We sell 0.5, 1.5 and 2 ml polypropylene sample tubes, and labs now want a matching screw cap for freezing, sold separately in sterile bags and thrown away after one use. Make it red first, as colour is how they sort samples. Plan on 5 million a year across all colours. It's a cheap product and cost matters a lot.

It has to fit our neck: right-hand, single-start buttress thread, 10.7 mm over the crests, 9.8 at the root, pitch 2.1, starting 0.5 below the rim. The bore is 8.15 at the rim and 8.10 from 2.5 mm down, held to ±0.02. A 13 mm collar sits 8.2 ±0.1 below the rim. Racks hold tubes at 13.5 mm pitch, and box lids leave 11 mm above the collar. Keep the cap under 0.6 g so an empty tube doesn't get top-heavy. It must stay tight at -80 °C and against the 95 kPa difference asked for in air transport, and survive 121 °C in the autoclave, loosened, plus wiping with alcohol or dilute bleach. People close it in gloves, so no more than three turns and 200 N mm. If there's pressure inside, it must vent while the thread still holds. And when someone puts the cap down on its open end, nothing that faces the sample should touch the bench.

We're a plastics moulder with a clean room. Our presses run one material per shot, the toolroom can hold ±0.02 on a diameter if it really must, and nobody is going to handle caps one by one. Anything we can't mould has to be a catalogue item.

## Design

**What the neck and the freezer fix**

The neck sets the thread, the bore and the 8.2 mm down to the collar. The 13.5 mm rack pitch caps the diameter. With 11.0 mm of thread bore needed over 10.7 mm crests, the skirt wall has to be thin.

The hard case is a tight seal at -80 °C. Most rubbers are stiff well above that. The pressure itself is mild: 0.095 MPa on a 9 mm circle lifts the cap with 0.095 × 64 = 6 N.

**Two seals, because one fails cold and the other can be down to 0.03 mm of press**

| Choice | Options | Outcome |
|---|---|---|
| Seal | Rubber ring on the rim only | Hard below about -50 °C, so no reliable seal at -80 |
| | Plastic plug in the bore only | Press can fall to 0.03 mm at the tolerance limits, with nothing behind it |
| | **Plug first, ring second** | Plug seals cold; ring backs it up warm |
| Ring | Soft seal moulded onto the cap | Needs a second material in the press |
| | **Bought O-ring** | Catalogue item, one push to fit |
| Holding the ring | Groove with a retaining bead | Undercut; the plug cannot flex while its core pin is inside |
| | **Parallel seat, stretched ring** | No undercut |
| Freeing the thread | Strip the cap off the core | A ridge 0.5 mm deep on a 10 mm bore needs 1.0/10 = 10% stretch |
| | **Unscrewing sleeve** | Dearer mould, spread over 5 million a year |

**The plug and its band**

The plug tapers from 7.6 mm at its tip to 7.8, then ramps to a band of 8.18 to 8.22 mm. The band follows the flare of the bore and presses by 0.07 mm on the diameter over 1.8 mm.

Treating plug and neck as thin rings with a modulus of 1,300 MPa, the pressure is 0.035 × 1,300 / (3.62²/0.93 + 4.48²/0.85) = about 1.2 MPa when new.

Band and bore at ±0.02 mm each leave 0.03 to 0.11 mm of this press. Each 0.01 mm gives 0.172 MPa, so at 0.03 the pressure is 3 × 0.172 = about 0.52 MPa new and 0.26 once it has relaxed by half, against the 0.095 to be held. A press of 0.05 could fall to 0.01, and 0.17 / 2 = 0.09 MPa is no margin when the ring is hard. The band is short to hold the torque: 0.07 × 1.8 turns about as hard as 0.05 × 2.5.

The cap is medical polypropylene like the neck, so both shrink alike. HDPE expands by about 50 millionths per kelvin more. Over 100 K that costs 8.1 × 100 × 0.00005 = 0.04 mm of the 0.07 press, more than the 0.03 left at the tolerance limits, and HDPE is close to melting at 121 °C.

The plug is hollow, with a 6.4 mm bore. Filling it would add about 0.21 cm³, or 0.19 g, and take the cap with its ring to 0.65 g.

The tip sits 1.9 mm inside the skirt's rim, so a cap put down on its open end touches the bench only with that rim. The tip is also 0.7 mm into the neck before the threads meet, which centres the cap to within 0.3 mm.

**Squeezing the ring without landing on the collar**

The O-ring is 8 × 0.8 mm EPDM. It is stretched 2.75% onto an 8.22 mm seat against the roof, and that stretch holds it. Fitted, it is 9.82 mm across and passes the 10.0 mm thread crests with 0.09 mm a side. Its middle, at 9.0 mm, lies on the neck's rim, which runs from 8.15 to 9.8. EPDM stands steam, alcohol and bleach. Silicone passes far more vapour, and ordinary grades also stiffen above -80 °C.

Closed, the gap is 0.6 mm, a 25% squeeze, and the skirt stands 0.2 mm clear of the collar. The ring is therefore the stop that the hand feels. The clearance is there for tolerances: with ceiling and neck each 0.1 mm out and the cord 0.08 thin (0.71 once stretched), the ring is still squeezed by 0.11 mm, or 15%, before the skirt lands.

**Thread, skirt and grip**

The cap's thread is 11.0 mm major and 10.0 minor. It starts 2.1 mm up and runs into the roof. The flanks overlap the neck's by 0.35 mm a side. Engagement is 8.0 - 0.5 - 2.1 = 5.4 mm, or 2.6 turns. A thread starting at the skirt's rim would take 7.5/2.1 = 3.6 turns, over the limit. Below the thread, a counterbore and a cone guide the neck in.

On opening, the band is free after 1.9 mm. The thread then still holds for 3.5 mm, or 1.7 turns, so pressure escapes first.

The outside is 13.0 mm at the rim, no wider than the collar. Grip comes from 36 flutes, 0.2 mm deep, cut into the skirt, because ribs of that height standing out would take 0.4 of the 0.5 mm between neighbours. At the flutes' roots the wall is 0.63 to 0.75 mm. Flutes 0.4 deep would leave about 0.43.

If all of 200 N mm went into the thread, at 3.7° of helix and a friction of 0.2 (11.3°), the pull would be 200 / (5.2 × tan 15°) = 144 N. That puts 144 / (π × 11.5 × 0.63) = 6 MPa in the skirt, against about 30 at yield.

**What the unscrewing mould asks of the shape**

| Piece | Material | Process | Demands |
|---|---|---|---|
| Cap | Medical polypropylene, red | Injection moulding, parted at the rim | See below |
| O-ring | EPDM, black | Bought, 8 × 0.8 | Smooth seat, tapered lead-in |

- The sleeve forms both the thread and the plug's outside. It backs out at the thread's lead while the pin inside the plug stands still. The plug therefore never narrows towards the roof, and the thread ridge runs right into the roof.
- Four half-round ribs, 0.3 mm high in the plug's bore, key the cap to the pin so that it cannot turn with the sleeve. A stripper ring then pushes on the skirt's rim.
- The outside has 1.5° of draft, and the flutes open towards the top so that the cavity draws off. The thread bore and the plug's bore have 0.5°.
- The gate sits in a dimple 0.25 mm deep on top, away from the seals. Its pip stays 0.1 mm below the surface. A boss underneath keeps the roof at 1.1 mm.

Sixteen cavities at an assumed 15 s make 3,840 caps an hour, so 5 million take about 1,300 hours.

**From press to bag**

1. Mould the cap, unscrew the sleeve and strip the cap off the pin.
2. Feed it open end up into a nest.
3. Push the O-ring down the plug with a thin sleeve until it lies against the roof.
4. Check by camera that one ring lies flat.
5. Test samples on reference necks for torque and leaks.
6. Count into bags printed with the ban on liquid nitrogen and its reason, seal and sterilise by radiation.

**Check against the brief**

| Target | Verdict |
|---|---|
| Our neck | Met on nominal sizes: 0.2 to 0.3 mm of play over the crests |
| 13.5 mm pitch | Met: 13.0 mm, 0.5 between neighbours |
| 11 mm above the collar | Met: 9.7 + 0.2 = 9.9 mm |
| Under 0.6 g | Met: about 0.5 g with the ring |
| Three turns | Met: 2.6 |
| 200 N mm | Missed at high friction: estimated at 155, but it could reach about 280, see below |
| Vents before release | Met: 1.7 turns left |
| Sample side off the bench | Met: tip 1.9 mm inside the rim |
| 95 kPa and tight at -80 °C | The plug's sum gives 0.26 MPa at the least press against 0.095, but isn't proof until the moulded band is shown to keep ±0.02 mm; leaks at -80 °C to be tested |
| 121 °C, loosened | Both materials bear it; loosen by one and a half turns, as the band stays in the bore for 1.9/2.1 = 0.9, or 1.0 if overtightened by 0.2 mm; sealing afterwards to be tested |
| Alcohol and bleach | Met by both materials |
| Sterile | To be validated in the bag; the polypropylene must be a radiation-stable grade, not chosen yet, as ordinary ones turn brittle |
| 5 million a year | Moulding met on the assumed cycle; a machine to fit 3,840 rings an hour, so that nobody handles single caps, has to be worked out |
| Low cost | Not costed: mould, ring, fitting and sterilising have to be priced |

Weak spots, each with what it calls for:

- **Plug press.** When the ring is hard, the seal rests on band and bore both keeping within ±0.02 mm. The mould sleeves are cut steel-safe and finished to measured necks. The spread of shrinkage over the sixteen cavities still has to be measured and kept within that ±0.02 mm.
- **Closing torque.** Most of it comes from squeezing the ring. A softer or slip-coated ring must keep it under 200 N mm on the driest necks, to be proved by trial; it may cost more and grip its seat less. Until then the 200 N mm is missed. The ring's hardness and coat have to be worked out before release, and the model that follows does not have them.
- **Overtightening.** The skirt lands only when the ring is squeezed to half its cord, or a quarter at the worst tolerances, so a strong hand can pinch it. The squeeze that the ring stands has to be worked out before release, and the ceiling's tolerance and the skirt's clearance cut to suit.
- **Trapped sample.** The gap round the plug's taper holds about 19 microlitres after shaking. Users should spin the tube down before opening. The buyer has yet to be asked if that will do; if not, the taper must fill more of the bore.
- **Liquid nitrogen.** The cap is not for immersion. Liquid that seeps in boils on thawing and can burst the tube, which a tight cap cannot prevent, so every bag is printed with the ban and the reason.

design.py (build123d, millimetres) builds the pieces and their assembly, and ends with product, the parts list, where each made piece names the folder of its shop programs. Its other words: bodies: what moves as one, the first standing still; joins: how the copies of a body hold; joints: a tree, each at 0 in the pose drawn; holds_by: the pair that keeps a setting, or hand, or load; stops: copies that meet at the end of a range; order: each copy with the way it comes from, and how far; show: about six seconds of the product at work; comes_out: pulls right out; tube: a soft hose that may be pinched shut; prop: only held or worked on; yearly: how many are made in a year; spec: the ratings, loads, sizes and flows of such a product.

FILE: design.py
"""Screw cap with O-ring for externally threaded 0.5 to 2 ml freezing tubes."""
from math import radians, tan

from build123d import *


# The mate, sold apart: the neck of the maker's own PP screw-cap tubes 0.5, 1.5 and 2; other makers' necks differ
NECK_CREST = 10.7
NECK_ROOT = 9.8
NECK_BORE = 8.1
NECK_MOUTH = 8.15  # the bore at the rim
NECK_FLARE = 2.5  # from the rim down to the plain bore
NECK_H = 8.2  # rim to collar
NECK_PLAIN = 0.5  # rim to the thread's start

# The rest of the mate: a self-standing screw-cap tube 2, its round bottom inside a foot; without draft
TUBE_D = 10.5
TUBE_H = 45
TUBE_FLOOR = 1
COLLAR_D = 13
COLLAR_H = 1
FOOT_BORE = 8.9
FOOT_CLEAR = 0.2  # under the round bottom

# O-ring
RING_BORE = 8
RING_CORD = 0.8
RING_SQUEEZE = 0.25  # closed by hand
SKIRT_GAP = 0.2  # closed, the skirt stands clear of the tube's collar and the ring is the stop
NECK_IN = NECK_H - SKIRT_GAP
CAP_Z = TUBE_H - NECK_IN

# Shell
CAP_D = 13
CAP_H = 9.7
DRAFT = 1.5
CORE_DRAFT = 0.5
EDGE_R = 0.2
RIM_R = 0.15
CEILING = round(NECK_IN + (1 - RING_SQUEEZE) * RING_CORD, 2)

# Grip
FLUTES = 36
FLUTE_R = 0.65
FLUTE_DEPTH = 0.2
BAND_H = 1.9
FLUTE_END_ANGLE = 55

# Mouth, and the thread for the neck: right hand, one start
MOUTH_D = 12.1
MOUTH_H = 1.2
LEAD_IN_H = 0.5
CREST_PLAY = 0.3  # at the mouth; the draft leaves 0.2 at the neck's rim
ROOT_PLAY = 0.2
THREAD_D = NECK_CREST + CREST_PLAY
THREAD_MINOR = NECK_ROOT + ROOT_PLAY
PITCH = 2.1
THREAD_START = 2.1

# Plug: its band is pressed into the neck's bore and seals there, ahead of the O-ring
PLUG_TIP = 1.9
PLUG_D = 7.6
PLUG_BORE = 6.4
TIP_R = 0.2
TAPER_D = 7.8
SEAL_PRESS = 0.07  # on the diameter; 0.03 is left at the tolerance limits
SEAL_START = 6.2
SEAL_RAMP = 0.8
SEAT_D = NECK_MOUTH + SEAL_PRESS  # the O-ring's seat
SEAL_D = SEAT_D - (NECK_MOUTH - NECK_BORE) * (NECK_IN - SEAL_START) / NECK_FLARE  # the band widens as the neck's bore does
ROOT_R = 0.25

# Ribs along the plug's bore; they key the cap while the mould unscrews
RIBS = 4
RIB_R = 0.45
RIB_H = 0.3

# Top: gate dimple with its pip, and a shallow ring above the plug
DIMPLE_D = 2.1
DIMPLE_FLOOR_D = 1.2
DIMPLE_DEPTH = 0.25
PIP_D = 0.7
PIP_H = 0.15
DISH_D = 7
DISH_W = 2
DISH_DEPTH = 0.04


def lean(height, angle=DRAFT):
    """How far a drafted wall moves in over this height."""
    return height * tan(radians(angle))


def make_cap():
    with BuildPart() as cap:
        # Skirt and roof, with mouth, lead-in and thread bore
        throat = MOUTH_H + LEAD_IN_H
        with BuildSketch(Plane.XZ) as shell:
            Polygon((MOUTH_D / 2, 0), (CAP_D / 2, 0), (CAP_D / 2 - lean(CAP_H), CAP_H), (0, CAP_H), (0, CEILING),
                    (THREAD_D / 2 - lean(CEILING - throat, CORE_DRAFT), CEILING), (THREAD_D / 2, throat),
                    (MOUTH_D / 2 - lean(MOUTH_H), MOUTH_H), align=None)
            fillet(shell.vertices().group_by(Axis.Y)[0], RIM_R)
        revolve(axis=Axis.Z)

        # Plug: taper, sealing band and the O-ring's seat, with no undercut
        with BuildSketch(Plane.XZ) as plug:
            Polygon((PLUG_BORE / 2, PLUG_TIP), (PLUG_D / 2, PLUG_TIP), (TAPER_D / 2, SEAL_START - SEAL_RAMP),
                    (SEAL_D / 2, SEAL_START), (SEAT_D / 2, CEILING - RING_CORD), (SEAT_D / 2, CEILING),
                    (PLUG_BORE / 2 - lean(CEILING - PLUG_TIP, CORE_DRAFT), CEILING), align=None)
            fillet(plug.vertices().group_by(Axis.Y)[0], TIP_R)
        revolve(axis=Axis.Z)
        fillet(edges().group_by(Axis.Z)[-2].filter_by(GeomType.CIRCLE), ROOT_R)

        # Blunt ribs in the plug's bore
        with BuildPart(mode=Mode.PRIVATE) as rib:
            Cylinder(RIB_R, CEILING - PLUG_TIP, align=(Align.CENTER, Align.CENTER, Align.MIN))
            fillet(rib.edges().sort_by(Axis.Z)[0], TIP_R)
            split(bisect_by=Plane.YZ, keep=Keep.BOTTOM)
        with PolarLocations(PLUG_BORE / 2 - RIB_H + RIB_R, RIBS):
            with Locations(Location((0, 0, PLUG_TIP + TIP_R / 2), (0, -CORE_DRAFT, 0))):
                add(rib.part)

        # Flutes follow the draft and run out on a slope above the band
        with BuildPart(mode=Mode.PRIVATE) as flute:
            with Locations((FLUTE_R - FLUTE_DEPTH, 0)):
                Cylinder(FLUTE_R, 2 * CAP_H)
            split(bisect_by=Plane.XY.rotated((0, FLUTE_END_ANGLE, 0)))
        with PolarLocations(CAP_D / 2 - lean(BAND_H), FLUTES, start_angle=180 / FLUTES):
            with Locations(Location((0, 0, BAND_H), (0, -DRAFT, 0))):
                add(flute.part, mode=Mode.SUBTRACT)
        fillet(faces().sort_by(Axis.Z)[-1].edges(), EDGE_R)

        # Gate dimple with its pip; the boss under it keeps the roof even
        for level, mode in ((CEILING, Mode.ADD), (CAP_H, Mode.SUBTRACT)):
            with Locations((0, 0, level - DIMPLE_DEPTH / 2)):
                Cone(DIMPLE_FLOOR_D / 2, DIMPLE_D / 2, DIMPLE_DEPTH, mode=mode)
        with Locations((0, 0, CAP_H - DIMPLE_DEPTH + PIP_H / 2)):
            Cylinder(PIP_D / 2, PIP_H)

        # Shallow ring in the top
        with BuildSketch(Plane.XZ):
            with BuildLine():
                arc = SagittaArc(((DISH_D - DISH_W) / 2, CAP_H), ((DISH_D + DISH_W) / 2, CAP_H), -DISH_DEPTH)
                Line(arc @ 1, arc @ 0)
            make_face()
        revolve(axis=Axis.Z, mode=Mode.SUBTRACT)
    return cap.part


def make_o_ring():
    """As fitted: stretched by 2.75% on its seat, and still clear of the thread's crests."""
    with BuildPart() as ring:
        Torus((SEAT_D + RING_CORD) / 2, RING_CORD / 2)
    return ring.part


def make_tube():
    """The tube that the cap closes: its bore takes the plug's band, and its rim squeezes the O-ring."""
    collar = TUBE_H - NECK_H
    thread_top = TUBE_H - NECK_PLAIN
    bore_end = FOOT_CLEAR + TUBE_FLOOR + NECK_BORE / 2
    with BuildPart() as tube:
        # Foot, wall, collar and neck
        with BuildSketch(Plane.XZ):
            Polygon((FOOT_BORE / 2, 0), (TUBE_D / 2, 0), (TUBE_D / 2, collar - COLLAR_H), (COLLAR_D / 2, collar - COLLAR_H),
                    (COLLAR_D / 2, collar), (NECK_CREST / 2, collar), (NECK_CREST / 2, thread_top), (NECK_ROOT / 2, thread_top),
                    (NECK_ROOT / 2, TUBE_H), (NECK_MOUTH / 2, TUBE_H), (NECK_BORE / 2, TUBE_H - NECK_FLARE),
                    (NECK_BORE / 2, bore_end), (FOOT_BORE / 2, bore_end), align=None)
        revolve(axis=Axis.Z)

        # Round bottom
        with Locations((0, 0, bore_end)):
            Sphere(NECK_BORE / 2 + TUBE_FLOOR, arc_size2=0, align=None)
            Sphere(NECK_BORE / 2, arc_size2=0, align=None, mode=Mode.SUBTRACT)
    return tube.part


# The thread is a buttress ridge, its loaded flank at 10 degrees; it runs out into the roof, so that the core can unscrew.
# It is drawn plain at its major diameter
THREAD = {"male": False, "d": THREAD_D, "minor": THREAD_MINOR, "pitch": PITCH, "from": [0, 0, THREAD_START], "to": [0, 0, CEILING]}
# The neck has the same nominal thread, also drawn plain; the play comes off its crests and root
NECK_THREAD = {"male": True, "d": THREAD_D, "pitch": PITCH, "from": [0, 0, TUBE_H - NECK_PLAIN], "to": [0, 0, TUBE_H - NECK_H]}

# Closing, in degrees before closed: the threads meet, the band wedges into the bore, the rim meets the O-ring.
# The other hand or a rack holds the tube
OPEN = round(360 * (NECK_IN - NECK_PLAIN - THREAD_START) / PITCH)
PLUGGED = round(360 * (NECK_IN - SEAL_START) / PITCH)
CONTACT = round(360 * RING_SQUEEZE * RING_CORD / PITCH)
GRIP = {"grip": "Cap-1", "at": [CAP_D / 2 - lean(CAP_H / 2), 0, CAP_Z + CAP_H / 2], "source": "worked"}
TURN = {**GRIP, "joint": "thread", "hold": "Tube-1", "by": [["O-ring-1", "Tube-1"], ["Cap-1", "Tube-1"]]}
TUBE = "screw-cap tube 2 ml"
OFF_THREAD = {**GRIP, "mate": TUBE, "hold": "Tube-1"}

product = {
    "name": "Screw cap with O-ring for freezing tubes",
    "yearly": 5_000_000,
    "pieces": {
        "Cap": {"folder": "cap", "material": "PP medical", "finish": "#c8101e plastic", "threads": [THREAD]},
        "O-ring": {"bought": f"ORING {RING_BORE}x{RING_CORD}", "material": "rubber EPDM", "finish": "black rubber"},
        "Tube": {"bought": TUBE, "prop": True, "material": "PP medical", "finish": "clear", "grams": 1.5, "threads": [NECK_THREAD]},
    },
    "bodies": {"tube": ["Tube-1"], "cap": ["Cap-1", "O-ring-1"]},
    "joins": [["O-ring-1", "Cap-1", "press"]],  # the stretched ring grips its seat all round
    "joints": [{"name": "thread", "type": "screw", "on": "tube", "moves": "cap", "at": [0, 0, TUBE_H], "axis": [0, 0, 1],
                "pitch": PITCH, "range": [0, OPEN], "comes_out": True, "holds_by": ["Cap-1", "Tube-1"]}],
    "stops": [{"joint": "thread", "at": 0, "between": ["O-ring-1", "Tube-1"]}],
    "order": [
        {"group": "cap", "steps": [{"put": ["Cap-1"]}, {"put": ["O-ring-1"], "from": [0, 0, -1], "travel": CAP_H}]},
        {"put": ["Tube-1"]},
        {"put": ["@cap"], "from": [0, 0, 1], "travel": CAP_H},
    ],
    "show": [{"move": {"thread": OPEN}, "seconds": 3}, {"move": {"thread": 0}, "seconds": 3}],
    "spec": {
        "size": [CAP_D, CAP_D, CAP_H],
        "grams": 0.5,
        "wetted": ["Cap-1", "O-ring-1"],
        "meets": ["water", "ethanol", "bleach", "autoclave"],
        "range_c": [-80, 121],  # below about -50 the rubber is hard and the plug seals: it shrinks as the tube does
        "bar": 0.95,
        "acts": [
            {"act": "set cap on neck", **OFF_THREAD, "from": 0, "to": 3,
             "by": ["the thread's start, which comes to rest on the neck's thread"], "curve": [[0, -0.005], [2.9, -0.005], [3, 1]]},
            {"act": "screw cap close", **TURN, "from": OPEN, "to": 0,
             "curve": [[OPEN, 1], [PLUGGED, 1], [(PLUGGED + CONTACT) / 2, 22], [CONTACT, 58], [CONTACT / 2, 90], [0, 155]]},
            # The closed tube, empty, is picked up by its cap
            {"act": "lift", **GRIP, "mate": "bench", "from": 0, "to": 50, "curve": [[0, 0.02], [50, 0.02]]},
            # After storage, when the plug's grip has relaxed by half and the ring's force by a third
            {"act": "screw cap open", **TURN, "from": 0, "to": OPEN,
             "curve": [[0, 85], [CONTACT / 2, 46], [CONTACT, 29], [(PLUGGED + CONTACT) / 2, 11], [PLUGGED, 0], [OPEN, 0]]},
            {"act": "lift cap off neck", **OFF_THREAD, "from": 0, "to": 5, "curve": [[0, 0.005], [5, 0.005]]},
        ],
    },
}

if __name__ == "__main__":
    assembly = Compound(children=[
        Location((0, 0, CAP_Z)) * make_cap(),  # Cap-1
        Location((0, 0, CAP_Z + CEILING - RING_CORD / 2)) * make_o_ring(),  # O-ring-1
        Location((0, 0, 0)) * make_tube(),  # Tube-1
    ])
